**Kick-off: mini centrifuge for microtubes**

Teaching and research labs keep asking us for a small bench centrifuge for quick spins: drops off the cap, cells to the tip. They want one at every place, so cost matters, but this is a middle-priced instrument and not a throwaway. Plan for 30,000 a year.

**Tubes.** Six screw-cap tubes of 1.5 or 2.0 mL: body 10.5 to 10.8 mm, collar and cap 13 mm, 36.5 mm below the collar's seat and 8.5 mm above it, up to 3.5 g filled. At least 1,700 x g at the far end of the sample.

**Use**
- One speed. With the power on, shutting the lid starts the spin and opening it stops the spin.
- Power is off before the lid's front edge has risen 10 mm. The rotor is at rest within 5 s.
- One hand works it: at most 15 N to release the lid, which then opens by itself, and at most 20 N to shut it. 25,000 openings.
- Runs of up to 10 minutes, in rooms from 4 to 40 °C.
- It stays put on a smooth bench when opposite tubes match within 0.1 g.

**Cleaning.** Wiped with neutral detergent or 70% ethanol. The rotor comes off without tools. A spilled sample must not reach the motor or the electrics.

**Size.** Closed, at most 170 x 145 mm on the bench and 120 mm high. At most 0.85 kg.

**Power.** Our stock adapter: 12 V, 2.2 A, plug 5.5 x 2.1 mm, centre positive, with a 12 mm grip.

**Making.** We have our own assembly and test hall, a toolroom, and regular suppliers for castings, machining, plastics and rubber, sheet metal, springs, printing, electronics and standard hardware.

The designer's answer:

Heights are above the bench. The rotor's axis is the centre, and the front is where the user stands.

**1. What six tubes ask for**
The far end of the liquid can lie about 41 mm from the axis. There, 1,700 x g needs √(1,700 × 9.81 / 0.041) = 638 rad/s, or 6,100 rpm. I aim at 6,600 rpm (691 rad/s), which gives 691² × 0.041 / 9.81 ≈ 2,000 x g.
- A full tube, with its mass at about 30 mm, pulls outward with 0.0035 × 0.030 × 691² ≈ 50 N.
- A mismatch of 0.1 g at 41 mm shakes the drive with 2 N, 110 times a second.
- A tube that breaks loose carries ½ × 0.0035 × 20.7² ≈ 0.75 J into the lid.

**2. Tubes at 38 degrees**
Upright tubes are easy to load, but their drops collect on the wall, not at the tip. Tubes lying flat must be pushed in from the middle, where the caps of the other tubes are in the way. At 38 degrees they slide in from above and still drain to the tip. Their seats stand at 18.7 mm radius, where six 13 mm caps clear each other by about 1 mm. The 11.0 mm holes take 10.8 mm bodies. Each collar bears 50 × sin 38° ≈ 31 N on a flat ring of about 20 mm², or 1.6 MPa, which polypropylene stands.

**3. The motor stands inside the ring of tubes**
A motor beside the rotor needs a belt and a second shaft in its own bearings. A motor wholly under a flat deck lifts rotor and lid by about 10 mm, which uses up nearly all of the 120 mm allowed. But slanted tubes leave a cone of free space between them. So the motor rises through a hole in the deck into that space, under a conical cover, and drives the rotor directly.

It is a brushed 12 V motor, 8,600 rpm without load. At 6,600 rpm it draws about 2.7 × (1 − 6,600/8,600) ≈ 0.6 A. One fixed speed needs no controller, and shorting a brushed motor brakes it. A brushless one would need electronics for both.

**4. A rotor that comes off by hand**
A nut on the shaft needs a tool, and a thumb nut can be left loose. Instead the rotor drops on a 10 degree cone, which centres it. Pointed teeth on the hub find its six keys from any angle. Two acetal clips bend 0.9 mm as it passes, then stay bent by 0.45 mm, and their 45 degree barbs pull it down. Spinning urges the clips outward, so running tightens the hold. A brass insert with an M3 set screw joins the hub to the flat of the shaft.

**5. Keeping 2 N from walking the machine**
Without ballast the machine weighs about 0.40 kg. At a friction of 0.5 its feet hold 2 N, which leaves no margin. A 4 mm steel plate in the base adds 0.33 kg, and the feet then hold 0.5 × 7.2 = 3.6 N.

The motor also hangs in four soft silicone dampers, 40 x 51 mm apart. I estimate its natural frequencies at 33 to 72 Hz, well below the 110 Hz of running. A bent steel plate carries it by its front face and brings the dampers down to the middle of the can. Washers of 16 mm under 12 mm holes keep the plate on its posts.

**6. A lid that opens itself**
The shut lid's weight turns it down with 39 N mm. A torsion spring on the hinge pin gives 55 N mm, at a plain bending stress of 32 × 55 / (π × 0.9³) ≈ 770 MPa. The coil's curve raises it 1.2 times, to about 920 MPa, half the strength of hard 301 wire. Two rubber pads under the rim lift the released lid off its hook.

The latch is an upright hook on moulded trunnions. Its spring gives 4.1 N at 13.5 mm from the pivot. A thumb 9 mm in front of the pivot feels 4.1 × 13.5 / 9 ≈ 6 N, plus friction at the hook. A ramp on the hook lets the closing lid tip it aside.

The lid opens 133.5 degrees, where a heel lands on the hinge block. The spring has then given up ½ × (55 + 4) × 2.33 ≈ 69 mJ, so the lid's rear edge is thickened between heel and knuckles.

**7. Power off first, then a brake**
A tab on the lid enters a slot and presses a microswitch lever by 3.8 mm, 86 mm from the hinge. The lever is quite free when the front edge, 137 mm from the hinge, has risen 3.8 × 137 / 86 ≈ 6 mm. The changeover contact then shorts the motor. A lid lock would keep hands out for certain, but it needs an actuator and makes the user wait. I have drawn a quick stop; whether it is enough stays open.

**8. Where a spill goes**
The hub is closed on top, and its flange overhangs the raised lip round the cover's hole. The cover sheds liquid on the deck, and a 2.5 mm kerb beneath it guards the deck's hole. The tab slot and the latch pocket cannot be closed, so each has a 4 mm drain in the base under it.

The lid switch is sealed, and polyurethane lacquer is to cover the board round its pins. A board cut straight across would reach about 1.5 mm under one end of the tab slot. So its edge runs along the slot, 2.4 mm from the slot's middle, which leaves 2.4 − 3.2 / 2 = 0.8 mm clear. The power switch lies under the latch pocket, where a drop could land on its terminals. Polyamide hot melt is to cover its back and the soldered terminals.

**9. Making it at 30,000 a year**
This volume pays for hard tools.
- **Housing, base, cover, latch:** moulded ABS, with draft and cored bosses. Slides form the housing's side holes.
- **Lid:** moulded polycarbonate, clear and tough, with a 2 mm wall.
- **Rotor:** moulded PA6-GF30. The tube holes are short, so the mould halves meet inside them without slides. A diaphragm gate in the throat fills it evenly for balance and is drilled out.
- **Hub:** acetal, moulded round a turned brass insert.
- **Motor plate and ballast:** stamped steel, zinc plated. Holes stay clear of the bends.
- **Dampers and pads:** pressed rubber.
- **Label and rim strips:** die cut.
- **Springs and hinge pin:** coiled and headed from stainless wire.
- **Circuit board:** etched FR4, with the lid switch and the DC socket soldered on, then lacquered round the switch's pins.
- **Bought:** motor, power button, lid switch, DC socket, feet, washers and screws. Fifteen equal 2.9 x 8 screws hold base, board, ballast, dampers and cover.

**10. Order of assembly**
1. Fit the power button in the housing, solder on its leads and cover its back with hot melt. Fit latch and latch spring, and screw on the motor cover from below.
2. Screw the motor to its plate, fit the dampers, and hang the plate on the housing's posts.
3. Slip the hub on the shaft. Tighten its set screw with a key passed over the cover's lip.
4. Fit feet, ballast and board to the base. Plug in the leads and screw the base on, which also closes the latch's bearings.
5. Bond label, pads and rim strips. Place lid and spring, and drive in the hinge pin.
6. Snap on the rotor, then test speed, switch and brake.

**11. Check against the brief**
- Six tubes: met, 11.0 mm holes for 10.8 mm bodies, caps about 1 mm apart.
- 1,700 x g: about 2,000 worked out at 6,600 rpm; the loaded speed is to be tested.
- Shutting the lid starts the spin: the tab presses the switch by 3.8 mm; to be tested with the wired board.
- Power off within 10 mm: met, about 6 mm.
- At rest within 5 s: estimated 2 s, to be tested.
- Release 15 N, shutting 20 N: estimated 9.5 and 14.5 N, to be tested.
- Lid opens by itself: met, 55 against 39 N mm.
- 25,000 openings: to be tested, above all the lid's rear edge and spring.
- 10-minute runs, 4 to 40 °C: to be tested.
- Staying put: 3.6 N of grip against 2 N from one uneven pair, but three uneven pairs can add up to 4 N, which the dampers must soften, by estimate to 4 / ((110 / 72)² − 1) ≈ 3 N; to be tested, also while speeding up through the dampers' resonance. If it walks, it needs softer dampers or more ballast, within the 0.12 kg left.
- Ethanol and detergent: to be tested on the stressed lid.
- Rotor off without tools: met, by a pull estimated at 14 N.
- Spills: the board's edge is 0.8 mm clear of the tab slot, and hot melt is to cover the power switch's terminals under the latch pocket; the whole is to be tested.
- Size: met, 150 x 128 x 109 mm against 170 x 145 x 120 mm.
- Mass: met, 0.73 kg against 0.85 kg.
- Adapter: plug met, 12.6 mm opening for its 12 mm grip; running current met, about 0.6 A. Starting current missed: the motor can draw 2.7 A, above the adapter's 2.2 A. Its supply needs a current limiter set below 2.2 A, outside the brake circuit. The limiter's circuit, its heat and its place on the board have still to be worked out, and starting is to be tested with it.
- Cost: not costed.

The model does not yet include the current limiter, the lacquer or the hot melt.

Three hazards stay open. Without a lid lock, a hand can reach the rotor for about 2 s. Without an imbalance cut-off, a tube with no partner shakes the machine with 50 N. And lid and latch have yet to prove that they hold a loose tube. IEC 61010-2-020 has to be checked for all three, and the buyer has still to be asked whether to add a lock and a cut-off.

Trade-offs I accept: the chamber is not sealed, and the open lid reaches about 100 mm behind the case.

design.py (build123d, millimetres) builds the pieces and their assembly, and ends with product, the parts list, where each made piece names the folder of its shop programs. Its other words: bodies: what moves as one, the first standing still; joins: how the copies of a body hold; joints: a tree, each at 0 in the pose drawn; after: joints that move first; holds_by: the pair that keeps a setting, or hand, or load; loose: taken away before the rest moves; flexible: thin and springy; stops: copies that meet at the end of a range; followers: pushed along until they touch; springs: their two ends; order: each copy with the way it comes from, and how far; show: about six seconds of the product at work; comes_out: pulls right out; along: threaded on before the wire is fixed; prop: only held or worked on; bends: pressed aside as the other moves; limbs: a latch, tab or flap that bends as part of its piece; yearly: how many are made in a year; spec: the ratings, loads, sizes and flows of such a product; harnesses: wires and cables with their ends, holds and runs, cut to length. Part 1 of 2:

FILE: design.py
"""Mini centrifuge for six microtubes. The rotor's axis is z; the latch is at +x, the hinge at -x."""
import math
from functools import cache

from build123d import *


DRAFT, FINE_DRAFT, SHUT_OFF = 1, 0.6, 3
UP = (Align.CENTER, Align.CENTER, Align.MIN)
DOWN = (Align.CENTER, Align.CENTER, Align.MAX)

# Housing. A row is an egg-shaped section: height, reach to the rear, reach to the front, half width.
WALL = 2.2
SHELL_ROWS = [(5, 59.3, 90.5, 64), (23, 57.5, 85, 61.8), (41, 55, 77, 58)]
DECK_ROWS = [(24, 49.5, 81.5, 57), (45, 34, 70.5, 53)]
SHELL_Z, DECK_Z = SHELL_ROWS[0][0], DECK_ROWS[1][0]
LEDGE_REAR, LEDGE_FRONT = (-28, 39), (80, 27.8)  # the lid's ledge falls in an S between these (x, z)
BLOCK_HALF, BLOCK_TOP = 30, 51.3
BLOCK_REAR = [(-54.5, BLOCK_TOP), (-57.4, 26)]  # the hinge block's rear face, which stops the open lid
CEILING_Z, DECK_HOLE_R = DECK_Z - WALL, 19.4
KERB_R, KERB_H = 30.6, 2.5  # keeps spills that creep under the motor cover from the deck's hole
POCKET_X, POCKET_HALF, POCKET_FRONT, POCKET_Z = 69.5, 9.7, 79.5, 35
TOWERS = [(-22, 43), (-22, -43), (54, 20), (54, -20)]
TOWER_Z, TOWER_FLOOR, HOUSING_GATE_Y = 33, 2, -62.5
BOSS_D, PILOT_D, CLEAR_D = 6.2, 2.25, 3.2  # for 2.9 mm thread-forming screws

# Lid, shut. Its rows are the control points of the dome's profile.
LID_WALL, LID_GAP, GATE_X = 2, 0.2, 2
DOME_ROWS = [(24, 57, 85.3, 62), (50, 53.5, 68.5, 55), (95, 56, 55, 60), (108.5, 38, 38, 45), (108.5, 0, 0, 0)]
HINGE_X, HINGE_Z, LID_OPEN = -53, 42, 133.5
CHEEK_Y, KNUCKLE_L, KNUCKLE_R = BLOCK_HALF + 0.6, 3, 2.8
PIN_D, PIN_L, PIN_HEAD_D, PIN_HEAD_H, PIN_HOLE_D = 2.4, 67, 3.6, 0.8, 2.35
REAR_NOTCH_Z, HEEL_HALF, HEEL_T = 50.6, 12, 3.2  # the lid's rear edge laps the hinge block's round
BEAD_X, BEAD_HALF, BEAD_Z, REAR_NOTCH_R = (-55.8, -54.5), 33.3, 56, 1  # the rear edge is thicker from heel to knuckles
FRONT_NOTCH_Z = 40.3
LIP_X, LIP_Z, HOOK, HOOK_PLAY = 75.4, 41.8, 1.3, 0.4
TAB_X, TAB_Y, TAB_TURN, TAB_W, TAB_T, TAB_LEAD, TAB_TIP_Z = 33, -51.8, 18, 6, 2, 0.9, 25.9
SLOT_REAR, SLOT_FRONT, SLOT_W = -TAB_W / 2 - 0.9, TAB_W / 2 + 2.4, TAB_T + 1.2  # the tab swings in from the front
STRIP_T, STRIP_END_X, STRIP_END_Y = 1.2, -41, 36
PAD_X, PAD_Y, PAD_TURN, PAD_L, PAD_W, PAD_SINK, PAD_PROUD = -15.5, 55.7, 2, 9, 5, 1, 0.9

# Lid spring: 55 N mm on the shut lid, whose weight gives 39
COIL_R, COIL_WIRE, COIL_TURNS, COIL_PITCH, COIL_Y, COIL_PRELOAD = 2, 0.9, 22, 0.95, 12.5, 10
FIXED_LEG, FIXED_LEG_ANGLE, LID_LEG, LID_LEG_ANGLE = 8, 86, 12, 75  # the angles rise from +x, with the lid shut
COIL_WRAP = 360 * COIL_TURNS + 180 + FIXED_LEG_ANGLE - LID_LEG_ANGLE - LID_OPEN
COIL_L = COIL_PITCH * COIL_WRAP / 360
NOTCH_X, NOTCH_Z, NOTCH_W, NOTCH_FALL, NOTCH_WALL = -50.2, 39.4, 23.2, 23, 1.6

# Latch
THUMB_X, THUMB_Z = 85.5, 29.2
PIVOT_X, PIVOT_Z, LATCH_HALF, LATCH_SWING = 75, 24.7, 9.3, 10
TRUNNION_D, TRUNNION_Y, CRADLE_R, ENTRY_X = 3, 12.2, 1.6, PIVOT_X + 0.8
SPRING_X, SPRING_D, SPRING_WIRE, SPRING_Z, SPRING_FREE = 61.5, 5, 0.5, 26, 23
SPRING_L = CEILING_Z - SPRING_Z

# Base and ballast
BASE_Z, FLOOR_Z = 1.8, 4.8
FEET, FOOT_D, FOOT_H = [(-47, 35), (-47, -35), (72, 27), (72, -27)], 10, 3
DRAINS, DRAIN_D = [(TAB_X, TAB_Y), (72, 0)], 4  # under the tab's slot and the latch's pocket
BALLAST_ROW, BALLAST_T = (5.8, 53, 66, 57), 4
BALLAST_SCREWS = [(-40, 0), (10, 45), (10, -45)]
BALLAST_TOP = BALLAST_ROW[0] + BALLAST_T

# Motor and its mounting
MOTOR_Z, MOTOR_D, MOTOR_L, MOTOR_TAB_X, MOTOR_TAB_L, MOTOR_SCREW_X, MOTOR_BOSS_D = 57.5, 27.7, 37.8, 9, 5, 8, 10
MOTOR_TAB_Z = MOTOR_Z - MOTOR_L - MOTOR_TAB_L + 1
SHAFT_D, SHAFT_L, SHAFT_FLAT = 3.17, 16, 1.2  # the flat is measured from the axis
PLATE_T, PLATE_R, PLATE_TOP_R, LEG_W, LEG_Y = 1.2, 1.2, 12, 12, 14.3
PLATE_HOLES = [((0, 0), MOTOR_BOSS_D + 0.2), ((MOTOR_SCREW_X, 0), 2.8), ((-MOTOR_SCREW_X, 0), 2.8)]
MOUNT_X, MOUNT_Y, MOUNT_HOLE, MOUNT_RIM = 20, 25.5, 12, 8.5
MOUNTS = [(sx * MOUNT_X, sy * MOUNT_Y) for sx in (1, -1) for sy in (1, -1)]
DAMPER_H, DAMPER_BORE_R, POST_D, POST_L, BUMP = 10, 4.5, 6, 9.6, 1.2
WASHER_D, WASHER_T, PENNY_D, PENNY_T = 9, 0.8, 16, 1
MOUNT_Z = CEILING_Z - POST_L / 2

# Cone, hub and rotor
CONE_R, NECK_R, NECK_Z, CONE_TOP, CONE_WALL = 36.5, 19.6, 60, 67, 1.6
CONE_HOLE_R, CONE_LIP_Z, CONE_SCREWS = 11, CONE_TOP + 0.7, [(24.5, 0), (-24.5, 0)]
INSERT_Z, COLLAR_D, COLLAR_L, STUB_D, STUB_L, INSERT_BORE, INSERT_GROOVE = 65.5, 11.5, 5.7, 6, 5, 3.18, (1.5, 0.4)
SET_SCREW_D, SET_SCREW_L, SET_SCREW_H = 3, 4, 3.5
FLANGE_R, FLANGE_Z, FLANGE_TOP = 14.2, INSERT_Z + COLLAR_L, 72.6  # throws drips clear of the cover's hole
THROAT_R, THROAT_Z, THROAT_L, SEAT_ANGLE, SLEEVE_R, SLEEVE_Z = 7.5, 83.3, 1, 10, 11.2, 73.4
CLIP_X, CLIP_T, CLIP_W, CLIP_Z, CLIP_TOP, CLIP_BEND = 5.9, 1.25, 6, FLANGE_TOP + 0.45, 86.4, 5.2
BARB, BARB_PRESS = 0.9, 0.45  # how far the rotor bends a clip in passing, and when seated
TEETH, TOOTH_R, TOOTH_T, TOOTH_Z, TOOTH_POINT, RIB_T, KEY_PLAY = 12, 11.7, 2, 76, 40, 2.4, 0.3
DISH_Z, ROTOR_TOP, ROTOR_R, SKIRT_Z, ROTOR_WALL, FLOOR_T = 81.7, 91.5, 33.3, 80.5, 3.6, 2.5
PLACES, HOLE_D, TILT, HOLE_R, HOLE_Z, ROTOR_TURN = 6, 11, 38, 18.7, 86.25, -36.5  # the holes are the standard tube 1.5 and tube 2 hole
TUBE_D, CAP_D, TUBE_UNDER, TUBE_OVER = 10.5, 13, 36.5, 8.5  # screw-cap tube 2, below and above the collar's seat

# Electrics
BUTTON_X, BUTTON_Z, BUTTON_TILT, BUTTON_D, BUTTON_TRAVEL = 86.3, 17, 18, 12, 1.5
BEZEL_R, BEZEL_H, KEY_H = 6.8, 0.9, 1.1
BUTTON_L, BUTTON_TAB_L, BUTTON_FLAT = 15, 4, 5.1  # the flat under the barrel is measured from its axis
BOARD_W, BOARD_Y, BOARD_R, BOARD_T, BOARD_TOP = 26, (-50, 51.4), 8, 1.6, 14.4
BOARD_SCREWS = [(0, 22), (0, -22)]  # on the board
BOARD_POSTS = [(TAB_X + x, y) for x, y in BOARD_SCREWS]
SWITCH_REACH, SWITCH_PINS, SWITCH_HOLE = 12.3, [-8, 0.8, 8], 1.5
LEVER_HINGE, LEVER_L, LEVER_LIFT = (-8.6, 10.5), 22, 12.5
SOCKET_L, SOCKET_AXIS = 13.7, 6.5  # DC barrel socket 5.5 x 2.1
SOCKET_PINS, SOCKET_SLOT = [(0, 0, 0), (0, 6, 0), (-4.7, 3, 90)], (3, 1)  # centre, sleeve, switch
SOCKET_Y, PLUG_D = BOARD_Y[1] + 0.5 - SOCKET_L, 12
LABEL_T = 0.2

HINGE = Axis((HINGE_X, 0, HINGE_Z), (0, 1, 0))
BUTTON_PLANE = Plane((BUTTON_X, 0, BUTTON_Z), (0, 1, 0), Vector(1, 0, 0).rotate(Axis.Y, -BUTTON_TILT))
SOCKET_PLANE = Plane((TAB_X, BOARD_Y[1], BOARD_TOP + SOCKET_AXIS), (1, 0, 0), (0, 1, 0))
TAB_PLANE = Plane((TAB_X, TAB_Y, TAB_TIP_Z)).rotated((0, 0, TAB_TURN))
BOARD = Pos(TAB_X, 0, BOARD_TOP - BOARD_T)
SWITCH = Pos(TAB_X, TAB_Y, BOARD_TOP) * Rot(0, 0, TAB_TURN - 90) * Pos(-SWITCH_REACH, 0)
HOLE_PLACES = [Rot(0, 0, 360 / PLACES * k) * Pos(HOLE_R, 0, HOLE_Z) * Rot(0, -TILT, 0) for k in range(PLACES)]
PIN_PLACES = [Pos(HINGE_X, s * (CHEEK_Y + KNUCKLE_L), HINGE_Z) * Rot(-s * 90, 0, 0) for s in (1, -1)]
LEG_PLACES = [Rot(0, -FIXED_LEG_ANGLE, 0) * Pos(0, COIL_L / 2, -COIL_R) * Rot(0, 90, 0),
              Rot(0, -LID_LEG_ANGLE - LID_OPEN, 0) * Pos(0, -COIL_L / 2, COIL_R) * Rot(0, 90, 0)]


def egg(z, rear, front, half, inset=0, full=3.5):
    """A section: half an ellipse in front, a fuller curve behind."""
    points = []
    for k in range(32):
        c, s = -math.cos(k * math.pi / 16), -math.sin(k * math.pi / 16)
        n, reach = (2, front) if c > 0 else (full, rear)
        r = (abs(c) ** n + abs(s) ** n) ** (-1 / n)
        points.append((r * c * (reach - inset), r * s * (half - inset), z))
    return Face(Wire([Edge.make_spline(points, periodic=True, parameters=list(range(33)))]))


def ledge_z(x):
    (x0, z0), (x1, z1) = LEDGE_REAR, LEDGE_FRONT
    t = (x - x0) / (x1 - x0)
    return z0 + (z1 - z0) * t * t * (3 - 2 * t)


def above_ledge(lift):
    (x0, z0), (x1, z1) = LEDGE_REAR, LEDGE_FRONT
    with BuildPart() as room:
        with BuildSketch(Plane.XZ.shift_origin((0, 0, lift))):
            with BuildLine():
                Bezier(LEDGE_REAR, ((2 * x0 + x1) / 3, z0), ((x0 + 2 * x1) / 3, z1), LEDGE_FRONT)
                Polyline(LEDGE_FRONT, (150, z1), (150, 200), (-150, 200), (-150, z0), LEDGE_REAR)
            make_face()
        extrude(amount=120, both=True)
    return room.part


def peg(x, y, z, d, height, draft=DRAFT):
    """A drafted round of diameter d at its free end, standing up (or hanging down) from z."""
    root = d / 2 + abs(height) * math.tan(math.radians(draft))
    return Solid.make_cone(root, d / 2, abs(height), Plane((x, y, z), z_dir=(0, 0, height)))


def pilots(places, z, depth):
    """Holes for thread-forming screws, with their mouths at z."""
    return [peg(x, y, z, PILOT_D, depth, FINE_DRAFT) for x, y in places]


def pad_places():
    fall = math.degrees(math.atan(ledge_z(PAD_X) - ledge_z(PAD_X + 1)))
    return [Pos(PAD_X, s * PAD_Y, ledge_z(PAD_X)) * Rot(0, fall, 0) * Rot(0, 0, s * (90 + PAD_TURN)) for s in (-1, 1)]


def pad_pockets():
    pocket = Pos(1, 0, -PAD_SINK) * Box(PAD_W + 2.1, PAD_L + 0.1, 8, align=UP, mode=Mode.PRIVATE)  # open to the outside
    return [place * pocket for place in pad_places()]


@cache
def housing_form(inset):
    """Shell, deck and hinge block as one solid, inset from the outside."""
    with BuildPart() as deck:
        loft([egg(*row, inset, full=4.5) for row in DECK_ROWS])
        if inset:
            split(bisect_by=Plane.XY.offset(DECK_Z - inset), keep=Keep.BOTTOM)
        else:
            fillet(deck.edges().sort_by(Axis.Z)[-1], 0.8)
    with BuildPart() as block:
        with BuildSketch(Plane.XZ) as side:
            top, foot = (x + inset for x, _ in BLOCK_REAR)
            corners = [(top, BLOCK_TOP - inset), (-45.3 - 0.7 * inset, BLOCK_TOP - inset), (-43 - 0.7 * inset, DECK_Z - inset)]
            Polygon(*corners, (-28, DECK_Z - inset), (-28, 8), (foot - 0.2, 8), (foot, BLOCK_REAR[1][1]), align=None)
            for corner, r in zip(corners, (4.6 - inset, 2.8 - inset, 3 + inset)):
                fillet(side.vertices().sort_by_distance(corner)[0], r)
        extrude(amount=BLOCK_HALF + 1, both=True)
        with BuildSketch(Plane.YZ):
            with Locations((0, DECK_Z)):
                Trapezoid(2 * (BLOCK_HALF - inset) + 1.2, 80, 90 - DRAFT)
        extrude(amount=-70, mode=Mode.INTERSECT)
    with BuildPart() as form:
        loft([egg(*row, inset) for row in SHELL_ROWS])
        add(above_ledge(-inset), mode=Mode.SUBTRACT)
        if not inset:
            fillet([e for e in form.edges().filter_by(GeomType.BSPLINE) if e.bounding_box().min.Z > 20], 0.6)
        add([deck.part, block.part])
    return form.part


def button_opening(reach=8):
    """The power button's D-shaped hole, cored along x, and the dimple round it."""
    middle = BUTTON_PLANE.offset(-WALL / 2).origin
    flat_z = (BUTTON_PLANE.offset(-WALL).origin - BUTTON_PLANE.y_dir * BUTTON_FLAT).Z - 0.1
    with BuildPart() as opening:
        with Locations(Location(middle, (0, 90, 0))):
            Cone(BUTTON_D / 2 + 0.15, BUTTON_D / 2 + 0.25, 7.5)
        split(bisect_by=Plane.XY.offset(flat_z))
        with Locations(BUTTON_PLANE):
            Cone(BEZEL_R + 0.15, BEZEL_R + 0.15 + 0.4 * reach, reach, align=UP)
    return opening.part


def socket_opening():
    return Solid.make_cone(PLUG_D / 2 + 0.3, PLUG_D / 2 + 1, 40, SOCKET_PLANE.offset(-1))  # takes the plug's grip


def latch_pocket():
    """The latch's pocket, and the slot through which its trunnions drop in."""
    with BuildPart() as pocket:
        with BuildSketch(Plane.XY.offset(SPRING_Z - 4)):
            for x, half in ((POCKET_X, POCKET_HALF), (ENTRY_X, TRUNNION_Y + 0.4)):
                with Locations((x, 0)):
                    Rectangle(POCKET_FRONT - x, 2 * half, align=(Align.MIN, Align.CENTER))
        extrude(amount=30, taper=-FINE_DRAFT)
    return pocket.part


def spring_notch(wall=0):
    """The room for the lid's spring in the hinge block, or its walls; the floor drains to the rear."""
    with BuildPart() as notch:
        with BuildSketch(Plane.XY.offset(NOTCH_Z - 10)):
            with Locations((NOTCH_X - 0.2 + wall, COIL_Y)):
                Rectangle(10, NOTCH_W + 2 * wall, align=(Align.MAX, Align.CENTER))
        extrude(amount=30, taper=-DRAFT)
        split(bisect_by=Plane((NOTCH_X, 0, NOTCH_Z)).rotated((0, -NOTCH_FALL, 0)).offset(-wall))
    return notch.part


def nut_room():
    with BuildPart() as room:
        with BuildSketch(BUTTON_PLANE.offset(-WALL)):
            Trapezoid(17, 16, 90 - DRAFT)
        extrude(amount=-2)
    return room.part


def make_housing():
    with BuildPart() as walls:  # the pocket's sides and back, with cradles for the latch's trunnions
        with BuildSketch(Plane.XY.offset(PIVOT_Z - 0.7)):
            with Locations((POCKET_X - 2, 0)):
                Rectangle(ENTRY_X - POCKET_X + 3, 2 * TRUNNION_Y, align=(Align.MIN, Align.CENTER))
        extrude(amount=22, taper=-DRAFT)
        add(housing_form(WALL / 2), mode=Mode.INTERSECT)
        with BuildSketch(Plane.YZ.offset(POCKET_X + 1)):
            with Locations((0, POCKET_Z)):
                Trapezoid(2 * POCKET_HALF + 0.9, 12, 90 - DRAFT, align=(Align.CENTER, Align.MAX))
        extrude(amount=-5, mode=Mode.SUBTRACT)
        with BuildSketch(Plane.XZ):
            with Locations((PIVOT_X - CRADLE_R, PIVOT_Z + CRADLE_R)):
                RectangleRounded(8, 8, CRADLE_R, align=(Align.MIN, Align.MAX))
        extrude(amount=15, both=True, mode=Mode.SUBTRACT)
    with BuildPart() as seat:  # flat for the button's nut
        with BuildSketch(BUTTON_PLANE.offset(-WALL)):
            Circle(9.8)
            Trapezoid(19.6, 10.5, 90 + DRAFT, align=(Align.CENTER, Align.MIN))
        extrude(amount=7)
        add(housing_form(WALL / 2), mode=Mode.INTERSECT)
    with BuildPart() as hinge:  # lands that guide the lid sideways, and the walls round its spring
        with BuildSketch(Plane((HINGE_X + 0.2, CHEEK_Y - 0.2, HINGE_Z), (1, 0, 0), (0, -1, 0)).rotated((FINE_DRAFT, 0, 0))):
            with Locations((0, -7)):
                SlotCenterToCenter(14, 4.2, rotation=90)
        extrude(amount=1)
        mirror(about=Plane.XZ)
        add(housing_form(WALL), mode=Mode.SUBTRACT)
        add(spring_notch(NOTCH_WALL) & housing_form(WALL / 2))
    with BuildPart() as kerb:  # with two rings that locate the motor cover's bosses
        add([peg(x, y, DECK_Z, BOSS_D + 2, 1.2) - peg(x, y, DECK_Z + 2, BOSS_D - 0.1, -2) for x, y in CONE_SCREWS])
        with BuildSketch(Plane.XZ):
            with Locations((KERB_R, DECK_Z)):
                Trapezoid(1.3, KERB_H, 90 - 2 * DRAFT, align=(Align.CENTER, Align.MIN))
        revolve(axis=Axis.Z)
    with BuildPart() as housing:
        add(housing_form(0))
        add(housing_form(WALL), mode=Mode.SUBTRACT)
        with BuildSketch(Plane.XY.offset(HINGE_Z + PIN_D / 2 + 0.1)):  # room for the hinge pin along the rear wall
            with Locations((HINGE_X, COIL_Y)):
                Rectangle(PIN_D + 0.2, COIL_Y + BLOCK_HALF - 3.5, align=(Align.CENTER, Align.MAX))
        extrude(amount=-10, taper=-FINE_DRAFT, mode=Mode.SUBTRACT)
        with BuildSketch(TAB_PLANE.offset(4)):  # room for the tip of the lid switch's lever
            Rectangle(TAB_W + 1, SLOT_W + 1)
        extrude(amount=-6, taper=-SHUT_OFF, mode=Mode.SUBTRACT)
        add([walls.part, seat.part, hinge.part, kerb.part])
        add([peg(x, y, CEILING_Z, POST_D, -POST_L, FINE_DRAFT) for x, y in MOUNTS])
        add([peg(x, y, CEILING_Z, BOSS_D, TOWER_Z - CEILING_Z) for x, y in TOWERS])
        add(peg(SPRING_X, 0, CEILING_Z, 3.4, -3))
        with Locations((0, 0, DECK_Z)):
            Cylinder(DECK_HOLE_R, WALL, align=DOWN, mode=Mode.SUBTRACT)
            with Locations(*CONE_SCREWS):
                Cylinder(CLEAR_D / 2, WALL, align=DOWN, mode=Mode.SUBTRACT)
        add(pilots(MOUNTS, CEILING_Z - POST_L, POST_L) + pilots(TOWERS, TOWER_Z, CEILING_Z - TOWER_Z), mode=Mode.SUBTRACT)
        add([nut_room(), latch_pocket(), button_opening(), socket_opening(), spring_notch()], mode=Mode.SUBTRACT)
        with Locations(PIN_PLACES[0]):
            Cylinder(PIN_HOLE_D / 2, PIN_L, align=DOWN, mode=Mode.SUBTRACT)
        with BuildSketch(Plane(Location(TAB_PLANE) * Rot(90, 0, 0))):  # slot for the lid's tab, flared at its ends
            Polygon((SLOT_REAR, 2), (SLOT_FRONT, 2), (SLOT_FRONT, 4.9), (SLOT_FRONT + 1.5, 7.5), (SLOT_REAR - 0.9, 7.5), (SLOT_REAR, 6), align=None)
        extrude(amount=SLOT_W / 2, both=True, mode=Mode.SUBTRACT)
        add(pad_pockets(), mode=Mode.SUBTRACT)
    return housing.part


def make_lid_pad():
    """Grey cushion in the ledge, 50 Shore A; the latched lid squeezes it by 30%, and it lifts the released lid off the hook."""
    half = PAD_W / 2
    with BuildPart() as pad:
        with BuildSketch(Plane.XZ):
            Polygon((-half, -PAD_SINK), (half, -PAD_SINK), (half, PAD_PROUD), (-1.1, PAD_PROUD), (-1.5, 2.6), (-half, 2.6), align=None)
        extrude(amount=PAD_L / 2, both=True)
    return pad.part


@cache
def dome(inset):
    foot, *reach = DOME_ROWS[0]
    height = DOME_ROWS[-1][0] - foot
    sections = []
    for t in (0.08 * k for k in range(13)):
        z, *row = (sum(math.comb(4, k) * t**k * (1 - t) ** (4 - k) * v for k, v in enumerate(column)) for column in zip(*DOME_ROWS))
        sections.append(egg(z - inset * (z - foot) / height, *(v * (1 - inset / full) for v, full in zip(row, reach))))
    with BuildPart() as form:
        loft(sections)
    return form.part


def lid_notches():
    with BuildPart() as notches:
        with BuildSketch(Plane.YZ.offset(-40)):
            with Locations((0, BLOCK_TOP + 3)):
                Trapezoid(2 * CHEEK_Y + 1.1, 20, 90 - SHUT_OFF, align=(Align.CENTER, Align.MAX))
        extrude(amount=-60)
        with BuildSketch(Plane.XZ):  # the edge follows the hinge block's round
            Polygon((-100, 30), (-40, 30), (-40, REAR_NOTCH_Z + 7.5), (HINGE_X - 0.8, REAR_NOTCH_Z), (-100, REAR_NOTCH_Z), align=None)
        extrude(amount=40, both=True, mode=Mode.INTERSECT)
        fillet([e for e in notches.edges() if abs(e.center().Y) > HEEL_HALF and e.center().Z > REAR_NOTCH_Z - 1], REAR_NOTCH_R)
        with BuildSketch(Plane.YZ.offset(65)):
            with Locations((0, FRONT_NOTCH_Z)):
                Trapezoid(34, 15, 67, align=(Align.CENTER, Align.MAX))
        extrude(amount=60)
    return notches.part


def hook_room():
    with BuildPart() as room:
        with BuildSketch(Plane.XY.offset(LIP_Z)):
            with Locations((LIP_X - HOOK - 0.6, 0)):
                Rectangle(6, 26, align=(Align.MIN, Align.CENTER))
        extrude(amount=6, taper=-SHUT_OFF)
        with Locations((LIP_X, 0, FRONT_NOTCH_Z)):
            Box(4, 26, LIP_Z - FRONT_NOTCH_Z, align=(Align.MIN, Align.CENTER, Align.MIN))
    return room.part


def lid_pin_hole():
    """The running hole in a knuckle, with room outside it for the pin's head."""
    return Solid.make_cylinder(PIN_D / 2 + 0.1, 16, Plane.XY.offset(-KNUCKLE_L - 0.6)) + Solid.make_cone(PIN_HEAD_D / 2 + 0.2, PIN_HEAD_D / 2 + 0.4, 12)


def strip_rebates():
    rebate = Box(20, 30, 2 * STRIP_T, mode=Mode.PRIVATE)
    return [Pos(STRIP_END_X - 10, s * (STRIP_END_Y + 15), LEDGE_REAR[1] + LID_GAP) * rebate for s in (1, -1)]


def make_lid():
    rim_z = LEDGE_REAR[1] + LID_GAP
    crown = dome(0).faces().filter_by(Plane.XY).sort_by(Axis.Z)[-1].center().Z
    with BuildPart() as tab:  # works the lid switch; its tip is chamfered at both ends and outside
        with BuildSketch(TAB_PLANE):
            RectangleRounded(TAB_W, TAB_T, 0.3)
        extrude(amount=22, taper=-FINE_DRAFT)
        with BuildSketch(TAB_PLANE):
            with Locations((0, TAB_LEAD)):
                Rectangle(TAB_W - 2 * TAB_LEAD, TAB_T)
        extrude(amount=22, taper=-30, mode=Mode.INTERSECT)
    with BuildPart() as ribs:  # the hinge cheeks, the tab, the back of the lip
        with BuildSketch(Plane.XY.offset(rim_z)):
            with Locations((HINGE_X + 2, CHEEK_Y + 1.2), (HINGE_X + 2, -CHEEK_Y - 1.2)):
                Rectangle(6, 2.3)
        extrude(amount=42, taper=-FINE_DRAFT)
        add(tab.part)
        with BuildSketch(Plane.XY.offset(FRONT_NOTCH_Z)):
            with Locations((LIP_X - 2, 0)):
                Rectangle(4, 17.6)
        extrude(amount=10, taper=-DRAFT)
        add(dome(LID_WALL / 2), mode=Mode.INTERSECT)
    with BuildPart() as heel:  # lands on the hinge block when the lid is open
        with BuildSketch(Plane.XZ):
            Polygon((-64, REAR_NOTCH_Z), (-52.5, REAR_NOTCH_Z), (-52.5, REAR_NOTCH_Z + HEEL_T + 0.3), (-64, REAR_NOTCH_Z + HEEL_T - 0.3), align=None)
        extrude(amount=HEEL_HALF, both=True)
        top, foot = (Vector(x, 0, z) for x, z in BLOCK_REAR)
        face = Face.make_rect(60, 60, Plane(top, (0, 1, 0), (top - foot).rotate(Axis.Y, -90))).rotate(HINGE, LID_OPEN)
        split(bisect_by=Plane(face), keep=Keep.TOP)
    with BuildPart() as lid:
        add(dome(0))
        add(above_ledge(LID_GAP), mode=Mode.INTERSECT)
        add(strip_rebates(), mode=Mode.SUBTRACT)
        with Locations(*PIN_PLACES):
            Cone(KNUCKLE_R - 0.05, KNUCKLE_R - 0.2, KNUCKLE_L + 0.4, align=DOWN)
        add(heel.part)
        with BuildSketch(Plane.XY.offset(HINGE_Z)):  # bead, which bears the swing of the lid against its stop
            Polygon((HINGE_X + 3, 0), (HINGE_X + 3, BEAD_HALF), (BEAD_X[1], BEAD_HALF), (BEAD_X[0], HEEL_HALF), (BEAD_X[0], 0), align=None)
            mirror(about=Plane.XZ)
        extrude(amount=BEAD_Z - HINGE_Z, taper=DRAFT)
        add(dome(LID_WALL), mode=Mode.SUBTRACT)
        add(ribs.part)
        with Locations((LIP_X, 0, FRONT_NOTCH_Z)):  # the lip, with room over it for the hook
            Box(2.5, 17, LIP_Z - FRONT_NOTCH_Z, align=(Align.MAX, Align.CENTER, Align.MIN))
        add([hook_room(), lid_notches()], mode=Mode.SUBTRACT)
        with Locations(*PIN_PLACES):
            add(lid_pin_hole(), mode=Mode.SUBTRACT)
        with Locations(Pos(HINGE_X, COIL_Y - COIL_L / 2, HINGE_Z) * Rot(0, -LID_LEG_ANGLE, 0) * Pos(0, 0, COIL_R + COIL_WIRE / 2)):  # seat of the spring's leg
            Box(2 * LID_LEG, 2 * COIL_WIRE, 3, align=(Align.MIN, Align.CENTER, Align.MAX), mode=Mode.SUBTRACT)
        with Locations((GATE_X, 0, crown)):
            Cone(2.6, 2.2, 0.4, align=UP)  # gate mark
    return lid.part


def make_lid_spring():
    """Torsion spring on the hinge pin, with the lid open."""
    with BuildPart() as spring:
        with BuildSketch(Plane.XZ):
            Circle(COIL_R + COIL_WIRE / 2)
            Circle(COIL_R - COIL_WIRE / 2, mode=Mode.SUBTRACT)
        extrude(amount=(COIL_L + COIL_WIRE) / 2, both=True)
        for place, length in zip(LEG_PLACES, (FIXED_LEG, LID_LEG)):
            with Locations(place):
                Cylinder(COIL_WIRE / 2 - 0.01, length, align=UP)
    return spring.part


def make_hinge_pin():
    """Knurled where it passes the hinge block's far wall; a punch drives it out from the near end."""
    with BuildPart() as pin:
        Cylinder(PIN_D / 2, PIN_L, align=DOWN)
        chamfer(pin.edges().sort_by(Axis.Z)[0], 0.3)
        Cylinder(PIN_HEAD_D / 2, PIN_HEAD_H, align=UP)
        chamfer(pin.edges().sort_by(Axis.Z)[-1], 0.3)
    return pin.part


def make_rim_strip():
    """Black trim along the lid's rim beside the hinge."""
    with BuildPart() as strip:
        with BuildSketch():
            add(egg(0, 55.1, 77, 58.9))
            add(egg(0, 55.1, 77, 58.9, 2.3), mode=Mode.SUBTRACT)
            with Locations((STRIP_END_X - 0.1, STRIP_END_Y + 0.1)):
                Rectangle(20, 30, align=(Align.MAX, Align.MIN), mode=Mode.INTERSECT)
        extrude(amount=STRIP_T / 2, both=True)
    return strip.part


def make_latch():
    hook_z, tail_z, web_x = LIP_Z + HOOK_PLAY, SPRING_Z - 2.2, POCKET_X - 0.14
    with BuildPart() as plate:
        with BuildSketch(Plane.XZ):  # the back with its hook
            Polygon((78, THUMB_Z), (88, THUMB_Z), (88, 47), (LIP_X + 1.9, 47), (LIP_X - HOOK, hook_z + 0.7), (LIP_X - HOOK, hook_z),
                    (LIP_X + 0.4, hook_z), (LIP_X + 1, FRONT_NOTCH_Z - 0.5), (78.2, 34), align=None)
        extrude(amount=14, taper=FINE_DRAFT)
        mirror(about=Plane.XZ)
        with BuildSketch(Plane.XZ) as face:
            Polygon((70, 28), (87, 28), (87, 32.2), (81.6, 33.2), (77, 47), (70, 47), align=None)
            fillet(face.vertices().sort_by_distance((81.6, 33.2))[0], 2.5)
        revolve(axis=Axis.Z, mode=Mode.INTERSECT)
        with BuildSketch(Plane.YZ.offset(70)) as front:
            with BuildLine():
                Polyline((-9.3, 44.8), (-13, 34), (-13.2, 28), (13.2, 28), (13, 34), (9.3, 44.8))
                ThreePointArc((9.3, 44.8), (0, 46), (-9.3, 44.8))
            make_face()
            fillet(front.vertices().group_by(Axis.Y)[-1], 1.5)
        extrude(amount=20, mode=Mode.INTERSECT)
        with Locations((THUMB_X - 32, 0, 28)):
            Cylinder(32, 20, align=UP, mode=Mode.INTERSECT)
    with BuildPart() as latch:
        with BuildSketch(Plane.XZ):  # stem and tail
            Polygon((SPRING_X - 3.5, tail_z), (PIVOT_X + 1.5, tail_z), (PIVOT_X + 1.9, 28.3), (79.5, 29.8), (79.5, 33),
                    (78.2, 33), (PIVOT_X - 0.3, 29), (PIVOT_X - 1, SPRING_Z), (SPRING_X - 3.5, SPRING_Z), align=None)
        extrude(amount=LATCH_HALF, taper=FINE_DRAFT)
        with BuildSketch(Plane.XZ):  # web, which rests on the pocket's back
            Polygon((web_x, 25), (PIVOT_X + 1, 25), (79, 33), (77.5, 38), (web_x, 38), align=None)
        extrude(amount=0.8)
        with Locations(Location((PIVOT_X, 0, PIVOT_Z), (90, 0, 0))):  # trunnion
            Cone(TRUNNION_D / 2 + 0.12, TRUNNION_D / 2, TRUNNION_Y, align=UP)
        mirror(about=Plane.XZ)
        add([plate.part, peg(SPRING_X, 0, SPRING_Z - 0.2, 3.4, 2.7)])
    return latch.part


def make_latch_spring():
    with BuildPart() as spring:
        Cylinder(SPRING_D / 2, SPRING_L, align=UP)
        Hole(SPRING_D / 2 - SPRING_WIRE)
    return spring.part


def make_base():
    outline, seat_z, post_z = SHELL_ROWS[0][1:], BALLAST_ROW[0], BOARD_TOP - BOARD_T
    with BuildPart() as posts:  # close the latch's cradles from below and in front
        with BuildSketch(Plane.XY.offset(PIVOT_Z + 1)):
            with Locations((PIVOT_X + 0.6, TRUNNION_Y - 0.9), (PIVOT_X + 0.6, 0.9 - TRUNNION_Y)):
                Rectangle(6, 2)
        extrude(amount=FLOOR_Z - PIVOT_Z - 1, taper=-DRAFT)
        with BuildSketch(Plane.XZ.shift_origin((PIVOT_X, 0, PIVOT_Z))):
            Polygon((-5, -CRADLE_R), (CRADLE_R, -CRADLE_R), (CRADLE_R, 0.2), (CRADLE_R + 1, 1.2), (-5, 1.2), align=None)
        extrude(amount=15, both=True, mode=Mode.SUBTRACT)
    with BuildPart() as base:
        loft([egg(BASE_Z, *outline, 0.6), egg(BASE_Z + 0.6, *outline, 0.2), egg(FLOOR_Z, *outline, 0.1)], ruled=True)
        loft([egg(FLOOR_Z, *outline, WALL + 0.3), egg(FLOOR_Z + 1.6, *outline, WALL + 0.8)])  # lip inside the housing
        loft([egg(FLOOR_Z, *outline, WALL + 2), egg(FLOOR_Z + 1.6, *outline, WALL + 1.9)], mode=Mode.SUBTRACT)
        with BuildSketch(Plane.XY.offset(FLOOR_Z)):  # ribs under the ballast
            with Locations(BALLAST_SCREWS[0], (BALLAST_SCREWS[1][0], 0)):
                Rectangle(1.5, 100)
            with Locations((46, 0)):
                Rectangle(1.5, 80)
        extrude(amount=seat_z - FLOOR_Z)
        add([peg(x, y, FLOOR_Z, 10, TOWER_Z - FLOOR_Z) for x, y in TOWERS])
        add([peg(x, y, FLOOR_Z, BOSS_D, BALLAST_TOP - 0.4 - FLOOR_Z) for x, y in BALLAST_SCREWS])
        add([peg(x, y, FLOOR_Z, BOSS_D, post_z - FLOOR_Z) for x, y in BOARD_POSTS])
        add(posts.part)
        add([peg(x, y, BASE_Z, 6.6, TOWER_Z - TOWER_FLOOR - BASE_Z) for x, y in TOWERS], mode=Mode.SUBTRACT)
        with Locations(*[(x, y, TOWER_Z) for x, y in TOWERS]):
            Cylinder(CLEAR_D / 2, TOWER_FLOOR, align=DOWN, mode=Mode.SUBTRACT)
        add(pilots(BALLAST_SCREWS, BALLAST_TOP, BASE_Z - BALLAST_TOP), mode=Mode.SUBTRACT)
        add(pilots(BOARD_POSTS, post_z, BASE_Z - post_z), mode=Mode.SUBTRACT)
        with Locations((0, HOUSING_GATE_Y, FLOOR_Z)):  # room for the housing's gate mark
            Box(8, 1.6, 1, mode=Mode.SUBTRACT)
        with Locations(*[(x, y, FOOT_H) for x, y in FEET]):
            Cylinder(FOOT_D / 2 + 0.3, 2, align=DOWN, mode=Mode.SUBTRACT)
        add([peg(x, y, FLOOR_Z, DRAIN_D, BASE_Z - FLOOR_Z) for x, y in DRAINS], mode=Mode.SUBTRACT)
    return base.part


def make_ballast():
    rear, front, tower_hole = TOWERS[:2], TOWERS[2:], 12.5
    with BuildPart() as ballast:
        with BuildSketch() as plan:
            add(egg(0, *BALLAST_ROW[1:]))
            with Locations(*[(x + 10, y) for x, y in front]):
                SlotCenterToCenter(20, tower_hole, mode=Mode.SUBTRACT)
            fillet(plan.vertices().filter_by(lambda v: v.X > front[0][0] + 0.5 and abs(v.Y) > 1), 1.5)
        extrude(amount=BALLAST_T)
        for places, d in ((rear, tower_hole), (BALLAST_SCREWS, 7), (BOARD_POSTS, 8)):
            with Locations(*places):
                Hole(d / 2)
    return ballast.part


def make_motor_plate():
    """A hat that carries the motor on its crown and hangs in four dampers. Its origin is the motor's face."""
    foot_z, foot_y = MOUNT_Z - MOTOR_Z - PLATE_T / 2, LEG_Y + PLATE_T + PLATE_R
    with BuildPart() as plate:
        with BuildSketch(Plane.YZ) as section:
            Polygon((0, 0), (LEG_Y, 0), (LEG_Y, foot_z), (MOUNT_Y, foot_z), (MOUNT_Y, foot_z + PLATE_T),
                    (LEG_Y + PLATE_T, foot_z + PLATE_T), (LEG_Y + PLATE_T, PLATE_T), (0, PLATE_T), align=None)
            for corner, r in (((LEG_Y, 0), 0), ((LEG_Y + PLATE_T, foot_z + PLATE_T), 0), ((LEG_Y, foot_z), PLATE_T), ((LEG_Y + PLATE_T, PLATE_T), PLATE_T)):
                fillet(section.vertices().sort_by_distance(corner)[0], PLATE_R + r)
        extrude(amount=LEG_W / 2, both=True)
        with BuildSketch(Plane.XY.offset(foot_z)):
            with Locations((0, MOUNT_Y)):
                SlotCenterToCenter(2 * MOUNT_X, 2 * MOUNT_RIM)
        extrude(amount=PLATE_T)
        mirror(about=Plane.XZ)
        Cylinder(PLATE_TOP_R, PLATE_T, align=UP)
        for place, d in PLATE_HOLES + [(place, MOUNT_HOLE) for place in MOUNTS]:
            with Locations(place):
                Hole(d / 2)
    return plate.part


def make_damper():
    """Grommet, 20 Shore A. Its thin lips carry the plate, so that the drive rings below 75 Hz; its thick ring stops the sway."""
    groove, end, post, ring, bump = PLATE_T / 2, DAMPER_H / 2, POST_D / 2, MOUNT_HOLE / 2 + 1.5, POST_L / 2 - BUMP
    with BuildPart() as damper:
        with BuildSketch(Plane.XZ):
            Polygon((DAMPER_BORE_R, 0), (MOUNT_HOLE / 2, 0), (MOUNT_HOLE / 2, groove), (ring, groove), (ring, bump), (ring - 1, bump), (5.3, 2.2),
                    (5.3, 3.4), (post + 0.7, end), (post, end), (post, end - 0.4), (DAMPER_BORE_R, 3.1), align=None)
            mirror(about=Plane.XZ)
        revolve(axis=Axis.Z)
    return damper.part


def make_cone():
    r, neck, w, hole = CONE_R, NECK_R, CONE_WALL, CONE_HOLE_R
    with BuildPart() as bosses:
        with BuildSketch(Plane.XY.offset(DECK_Z)):
            with Locations(*CONE_SCREWS):
                Circle(BOSS_D / 2 - 0.2)
        extrude(amount=15, taper=-FINE_DRAFT)
        add(pilots(CONE_SCREWS, DECK_Z, 15), mode=Mode.SUBTRACT)
        with Locations((0, 0, DECK_Z)):
            Cone(r - w / 2, neck - w, NECK_Z - DECK_Z, align=UP, mode=Mode.INTERSECT)
    with BuildPart() as cone:
        with BuildSketch(Plane.XZ) as section:
            Polygon((r, DECK_Z), (r - 0.05, DECK_Z + 0.6), (neck, NECK_Z), (neck - 0.15, CONE_TOP), (hole + 1.6, CONE_TOP), (hole + 1.2, CONE_LIP_Z),
                    (hole, CONE_LIP_Z), (hole + 0.05, CONE_TOP - w), (neck - w - 0.1, CONE_TOP - w), (neck - w, NECK_Z - 0.7), (r - 1.9, DECK_Z), align=None)
            for corner, radius in (((neck, CONE_TOP), 2), ((neck - w, CONE_TOP - w), 0.5), ((neck, NECK_Z), 1)):
                fillet(section.vertices().sort_by_distance(corner)[0], radius)
        revolve(axis=Axis.Z)
        add(bosses.part)
    return cone.part


def insert_form():
    """A collar for the set screw, and a knurled stub that the hub is moulded round."""
    wide, deep = INSERT_GROOVE
    with BuildPart() as form:
        Cylinder(COLLAR_D / 2, COLLAR_L, align=UP)
        Cylinder(STUB_D / 2 - deep, COLLAR_L + wide, align=UP)
        with Locations((0, 0, COLLAR_L + wide)):
            Cylinder(STUB_D / 2, STUB_L - wide, align=UP)
    return form.part


def make_insert():
    with BuildPart() as insert:
        add(insert_form())
        Hole(INSERT_BORE / 2)
        with Locations(Location((0, 0, SET_SCREW_H), (-90, 0, 0))):
            Cylinder(SET_SCREW_D / 2, COLLAR_D, align=UP, mode=Mode.SUBTRACT)
    return insert.part


def seat_r(z):
    """The radius of the cone that centres the rotor, at a height."""
    return THROAT_R + (THROAT_Z - THROAT_L - z) * math.tan(math.radians(SEAT_ANGLE))


def clip_way(half):
    """A drafted band along x, which the hub's upright rings leave free for the clips."""
    with BuildPart() as band:
        with BuildSketch(Plane.XY.offset(FLANGE_Z)):
            Rectangle(2 * FLANGE_R, 2 * half)
        extrude(amount=12, taper=-DRAFT)
    return band.part


def make_hub():
    inner, outer, root = CLIP_X - CLIP_T / 2, CLIP_X + CLIP_T / 2, FLANGE_TOP - 0.1
    crest, crest_z, post_z = THROAT_R + BARB, THROAT_Z + BARB - BARB_PRESS, FLANGE_Z + STUB_L + 1.5
    with BuildPart() as clip:  # drawn unbent; its 45 degree underside draws the rotor down on the cone, and yields to a firm pull
        with BuildSketch(Plane.XZ):
            Polygon((5, crest_z - crest + 5), (crest, crest_z), (crest, crest_z + 0.3), (outer - 0.3, CLIP_TOP), (5, CLIP_TOP), align=None)
        revolve(axis=Axis((BARB_PRESS, 0, 0), (0, 0, 1)))
        split(bisect_by=Plane.YZ.offset(CLIP_X))
        with BuildSketch(Plane.XZ):
            Polygon((inner - 0.55, root), (outer + 0.55, root), (outer, CLIP_Z), (outer, CLIP_TOP - 0.8), (outer - 0.4, CLIP_TOP),
                    (inner + 0.12, CLIP_TOP), (inner, CLIP_Z), align=None)
        extrude(amount=CLIP_W / 2, both=True)
        with BuildSketch(Plane.YZ):
            with Locations((0, root)):
                Trapezoid(CLIP_W, 16, 90 - FINE_DRAFT, align=(Align.CENTER, Align.MIN))
        extrude(amount=10, mode=Mode.INTERSECT)
    with BuildPart() as seat:  # centres and carries the rotor
        with BuildSketch(Plane.XZ):
            Polygon((6.6, root), (seat_r(root), root), (seat_r(80), 80), (THROAT_R, 81), (6.75, 81), align=None)
        revolve(axis=Axis.Z)
        add(clip_way(CLIP_W / 2 + 1.2), mode=Mode.SUBTRACT)
    with BuildPart() as gap:
        with BuildSketch(Plane.YZ):
            half, flare = (RIB_T + KEY_PLAY) / 2, 3 * math.tan(math.radians(TOOTH_POINT))
            Polygon((0, root), (half - 0.05, root), (half, TOOTH_Z), (half + flare, TOOTH_Z + 3), (0, TOOTH_Z + 3), align=None)
            mirror(about=Plane.YZ)
        extrude(amount=FLANGE_R)
    with BuildPart() as teeth:  # pointed, so that the rotor's keys find a gap from any angle
        with BuildSketch(Plane.XZ.shift_origin((TOOTH_R, 0, 0))):
            Polygon((0, root), (TOOTH_T, root), (TOOTH_T - 0.1, TOOTH_Z + 2.8), (TOOTH_T / 2, TOOTH_Z + 2.8), (0.1, TOOTH_Z), align=None)
        revolve(axis=Axis.Z)
        add(clip_way(6.2), mode=Mode.SUBTRACT)
        with PolarLocations(0, TEETH):
            add(gap.part, mode=Mode.SUBTRACT)
    with BuildPart() as hub:  # closed over the insert, and resting on the shaft's end
        with BuildSketch(Plane.XZ):
            Polygon((0, FLANGE_Z), (FLANGE_R - 0.1, FLANGE_Z), (FLANGE_R, FLANGE_TOP), (4.2, FLANGE_TOP + 0.2), (4.1, post_z - 0.8), (3.3, post_z),
                    (0, post_z), align=None)
        revolve(axis=Axis.Z)
        add([seat.part, teeth.part])
        with PolarLocations(0, 2):
            add(clip.part)
        with Locations((0, 0, INSERT_Z)):
            add(make_insert(), mode=Mode.SUBTRACT)
        with Locations((0, 0, MOTOR_Z)):
            Cylinder(INSERT_BORE / 2, SHAFT_L, align=UP, mode=Mode.SUBTRACT)
    return hub.part


def tube_hole():
    """A tube's place, about its own axis: bore, lead-in and a flat seat for the collar."""
    r = HOLE_D / 2
    with BuildPart() as hole:
        with BuildSketch(Plane.XZ):
            Polygon((0, -16), (r, -16), (r, -0.5), (r + 0.5, 0), (CAP_D / 2 + 0.2, 0), (CAP_D / 2 + 2, 1.8), (0, 1.8), align=None)
        revolve(axis=Axis.Z)
    return hole.part


def dish_r(z):
    """The radius of the rotor's dish, which is square to the tubes, at a height."""
    return HOLE_R + (z - HOLE_Z - 0.15) / math.tan(math.radians(TILT))


def make_rotor():
    wall, under, mouth, rib_z = ROTOR_WALL, DISH_Z - FLOOR_T, SLEEVE_Z + 0.5, TOOTH_Z + 0.6
    with BuildPart() as ribs:  # two ribs keep each tube at its angle; the inner one ends in a pointed key
        with BuildSketch(Plane.XZ):
            Polygon((22, 87), (28.5, SKIRT_Z - 0.8), (ROTOR_R - 1.3, SKIRT_Z - 0.8), (25.3, 89), align=None)
            Polygon((SLEEVE_R - 0.5, rib_z), (HOLE_R, rib_z), (HOLE_R, 80), (14, 82), (SLEEVE_R - 0.5, 80), align=None)
        extrude(amount=RIB_T / 2, both=True)
        with BuildSketch(Plane.YZ.offset(SLEEVE_R - 0.5)):
            Polygon((0, SLEEVE_Z), (RIB_T / 2 - 0.05, SLEEVE_Z + RIB_T / 2 / math.tan(math.radians(TOOTH_POINT))), (RIB_T / 2, rib_z), (0, rib_z), align=None)
            mirror(about=Plane.YZ)
        extrude(amount=FLANGE_R - SLEEVE_R + 0.8)
    with BuildPart() as rotor:
        with BuildSketch(Plane.XZ) as section:
            Polygon((seat_r(mouth) + 0.4, SLEEVE_Z), (SLEEVE_R - 0.4, SLEEVE_Z), (SLEEVE_R, mouth), (SLEEVE_R + 0.1, under), (dish_r(under + wall), under),
                    (dish_r(88 + wall), 88), (ROTOR_R - 1.6, SKIRT_Z - 1.1), (ROTOR_R - 1, SKIRT_Z - 1.1), (ROTOR_R, SKIRT_Z), (ROTOR_R, SKIRT_Z + 1),
                    (25.8, ROTOR_TOP), (23.6, ROTOR_TOP), (dish_r(89.5), 89.5), (dish_r(DISH_Z), DISH_Z), (THROAT_R + 2.2, DISH_Z), (THROAT_R + 1.8, THROAT_Z),
                    (THROAT_R, THROAT_Z), (THROAT_R, THROAT_Z - THROAT_L), (seat_r(mouth), mouth), align=None)
            fillet(section.vertices().group_by(Axis.Y)[-1], 1.5)
        revolve(axis=Axis.Z)
        with PolarLocations(0, PLACES):
            add(ribs.part)
        with Locations(*HOLE_PLACES):
            add(tube_hole(), mode=Mode.SUBTRACT)
    return rotor.part


def make_label():
    with BuildPart() as label:
        with BuildSketch():
            with BuildLine():
                ThreePointArc((49.5, 0), (46.9, 13.5), (39.5, 25))
                ThreePointArc((39.5, 25), (39.8, 33.8), (49, 34.3))
                ThreePointArc((49, 34.3), (61.9, 19.3), (66.5, 0))
                mirror(about=Plane.XZ)
            make_face()
        extrude(amount=LABEL_T)
    return label.part


def on_board(place):
    point = place.position - BOARD.position
    return point.X, point.Y


def make_board():
    with BuildPart() as board:
        with BuildSketch():
            with Locations((0, sum(BOARD_Y) / 2)):
                RectangleRounded(BOARD_W, BOARD_Y[1] - BOARD_Y[0], BOARD_R)
            with Locations(Pos(*on_board(Location(TAB_PLANE) * Pos(0, SLOT_W / 2 + 0.8))) * Rot(0, 0, TAB_TURN)):  # clear of drips from the tab's slot
                Rectangle(40, 10, align=(Align.CENTER, Align.MAX), mode=Mode.SUBTRACT)
            with Locations(*BOARD_SCREWS):
                Circle(CLEAR_D / 2, mode=Mode.SUBTRACT)
            with Locations(*[on_board(SWITCH * Pos(x, 0)) for x in SWITCH_PINS]):
                Circle(SWITCH_HOLE / 2, mode=Mode.SUBTRACT)
            for x, y, turn in SOCKET_PINS:
                with Locations((x, SOCKET_Y + y)):
                    SlotOverall(*SOCKET_SLOT, rotation=turn, mode=Mode.SUBTRACT)
        extrude(amount=BOARD_T)
    return board.part


# Bought parts


def make_motor():
    with BuildPart() as motor:
        Cylinder(MOTOR_D / 2, MOTOR_L - 5.5, align=DOWN)
        fillet(motor.edges().sort_by(Axis.Z)[-1], 0.9)
        Cylinder(MOTOR_D / 2 - 0.5, MOTOR_L, align=DOWN)
        with Locations((0, 0, 2)):
            Cylinder(MOTOR_BOSS_D / 2, MOTOR_L + 4.5, align=DOWN)
            Cylinder(SHAFT_D / 2 + 0.02, 12, align=DOWN, mode=Mode.SUBTRACT)
        with Locations((MOTOR_TAB_X, 0, -MOTOR_L), (-MOTOR_TAB_X, 0, -MOTOR_L)):
            Box(0.4, 2.8, MOTOR_TAB_L, align=DOWN)
        with Locations((MOTOR_SCREW_X, 0), (-MOTOR_SCREW_X, 0)):
            Cylinder(1.25, 3.5, align=DOWN, mode=Mode.SUBTRACT)
    return motor.part

def make_motor_shaft():
    with BuildPart() as shaft:
        with Locations((0, 0, SHAFT_L)):
            Cylinder(SHAFT_D / 2, SHAFT_L + 9.9, align=DOWN)
        chamfer(shaft.edges().sort_by(Axis.Z)[-1], 0.3)
        with Locations((0, SHAFT_FLAT, SHAFT_L)):
            Box(SHAFT_D, 1, 7, align=(Align.CENTER, Align.MIN, Align.MAX), mode=Mode.SUBTRACT)
    return shaft.part


def make_button_body():
    with BuildPart() as body:
        Cylinder(BUTTON_D / 2, 10, align=DOWN)
        split(bisect_by=Plane.XZ.offset(BUTTON_FLAT), keep=Keep.BOTTOM)
        Cylinder(BEZEL_R, BEZEL_H, align=UP)
        chamfer(body.edges().sort_by(Axis.Z)[-1], 0.4)
        Cylinder(5, BUTTON_L, align=DOWN)
        with Locations((2.5, 0, -BUTTON_L), (-2.5, 0, -BUTTON_L)):
            Box(0.5, 2.2, BUTTON_TAB_L, align=DOWN)
        with Locations((0, 0, -1.1 - BUTTON_TRAVEL)):
            Cylinder(4.6, 9, align=UP, mode=Mode.SUBTRACT)
    return body.part


def make_button_key():
    with BuildPart() as key:
        with Locations((0, 0, -1)):
            Cylinder(4.5, KEY_H + 1, align=UP)
        fillet(key.edges().sort_by(Axis.Z)[-1], 0.25)
        with BuildSketch(Plane.XY.offset(KEY_H)):  # sunk on-off sign
            Circle(3.2)
            Circle(2.3, mode=Mode.SUBTRACT)
            with Locations((0, 2)):
                Rectangle(2.4, 4, mode=Mode.SUBTRACT)
                SlotOverall(3.8, 0.9, rotation=90)
        extrude(amount=-0.4, mode=Mode.SUBTRACT)
    return key.part


def make_button_nut():
    with BuildPart() as nut:
        with BuildSketch():
            RegularPolygon(7, 6, major_radius=False)
            Circle(BUTTON_D / 2, mode=Mode.SUBTRACT)
        extrude(amount=-2)
    return nut.part


def make_lid_switch():
    """Microswitch 20 x 10 x 6.4, standing on the board."""
    with BuildPart() as case:
        Box(19.8, 6.4, 10.2, align=UP)
        with Locations(*[(x, 0) for x in SWITCH_PINS]):
            Box(0.5, 1.2, 3.5, align=DOWN)
        with BuildSketch(Plane.XZ):
            with Locations((-4.75, 2.9), (4.75, 2.9)):
                Circle(1.2)
        extrude(amount=4, both=True, mode=Mode.SUBTRACT)
        with Locations(Location((LEVER_HINGE[0], 0, LEVER_HINGE[1]), (90, 0, 0))):
            Cylinder(0.65, 3.8, mode=Mode.SUBTRACT)
    return case.part


def make_switch_lever():
    with BuildPart() as lever:
        with BuildSketch(Plane.XZ):
            with Locations(Location(LEVER_HINGE, LEVER_LIFT)):
                Circle(0.6)
                Rectangle(LEVER_L, 0.3, align=(Align.MIN, Align.CENTER))
        extrude(amount=1.8, both=True)
    return lever.part


def make_socket():
    """DC barrel socket; the plug enters from +y."""
    with BuildPart() as socket:
        with Locations((0, SOCKET_L, 0)):
            Box(9, 3.5, 11, align=(Align.CENTER, Align.MAX, Align.MIN))
            Box(9, 14.5, SOCKET_AXIS, align=(Align.CENTER, Align.MAX, Align.MIN))
        with Locations(Location((0, SOCKET_L, SOCKET_AXIS), (90, 0, 0))):
            Cylinder(4, 14.5, align=UP)
            Cylinder(3.2, 9.5, align=UP, mode=Mode.SUBTRACT)
            with Locations((0, 0, 1)):
                Cylinder(1, 9, align=UP)
        with Locations(*[Pos(x, y) * Rot(0, 0, turn) for x, y, turn in SOCKET_PINS]):
            Box(2.4, 0.5, 7)
    return socket.part


def make_tube():
    """Skirted 2 mL tube; its origin is under the collar."""
    r, end = TUBE_D / 2, -TUBE_UNDER
    with BuildPart() as tube:
        with BuildSketch(Plane.XZ):
            Polygon((0, end + 0.3), (0.8, end + 0.3), (4.3, end + 4.5), (4.4, end), (r - 0.15, end), (r, 0), (6.4, 0), (6.4, 1.5), (r, 1.5),
                    (r, 7.3), (4.3, 7.3), (4.3, end + 5.6), (0, end + 1.1), align=None)
        revolve(axis=Axis.Z)
    return tube.part


def make_tube_cap():
    with BuildPart() as cap:
        with Locations((0, 0, TUBE_OVER)):
            Cylinder(CAP_D / 2 - 0.2, TUBE_OVER - 1.6, align=DOWN)
            fillet(cap.edges().sort_by(Axis.Z)[-1], 0.8)
            Cylinder(4.2, 0.5, align=DOWN, mode=Mode.SUBTRACT)
        with Locations((0, 0, 1.6)):
            Cylinder(TUBE_D / 2, 5.7, align=UP, mode=Mode.SUBTRACT)
            with PolarLocations(CAP_D / 2 - 0.25, 30):
                Box(0.5, 0.6, 5.8, align=UP)
    return cap.part


def make_sample():
    with BuildPart() as sample:
        with BuildSketch(Plane.XZ):
            Polygon((0, 1.1 - TUBE_UNDER), (4.3, 5.6 - TUBE_UNDER), (4.3, -4), (0, -4), align=None)
        revolve(axis=Axis.Z)
    return sample.part


def make_screw(d, length, head_d, head_h):
    """Pan head with a cross recess."""
    with BuildPart() as screw:
        Cylinder(head_d / 2, head_h, align=UP)
        fillet(screw.edges().sort_by(Axis.Z)[-1], head_h / 2)
        Cylinder(d / 2, length, align=DOWN)
        chamfer(screw.edges().sort_by(Axis.Z)[0], d / 8)
        with Locations((0, 0, head_h)):
            Box(d, 0.6, head_h, mode=Mode.SUBTRACT)
            Box(0.6, d, head_h, mode=Mode.SUBTRACT)
    return screw.part


def make_set_screw():
    with BuildPart() as screw:
        Cylinder(SET_SCREW_D / 2, SET_SCREW_L, align=DOWN)
        chamfer(screw.edges().sort_by(Axis.Z)[0], 0.4)
        with BuildSketch():
            RegularPolygon(0.75, 6, major_radius=False)
        extrude(amount=-1.6, mode=Mode.SUBTRACT)
    return screw.part


def make_washer(d, thickness):
    with BuildPart() as washer:
        Cylinder(d / 2, thickness, align=UP)
        Hole(CLEAR_D / 2)
    return washer.part


def make_foot():
    with BuildPart() as foot:
        Cone(FOOT_D / 2 - 0.8, FOOT_D / 2, FOOT_H, align=DOWN)
    return foot.part


OPEN = Pos(HINGE.position) * Rot(0, -LID_OPEN, 0) * Pos(-HINGE.position)
SPIN = Rot(0, 0, ROTOR_TURN)
TUBES = [SPIN * place for place in HOLE_PLACES[::2]]
COIL = Pos(HINGE_X, COIL_Y, HINGE_Z)
BUTTON = Location(BUTTON_PLANE)
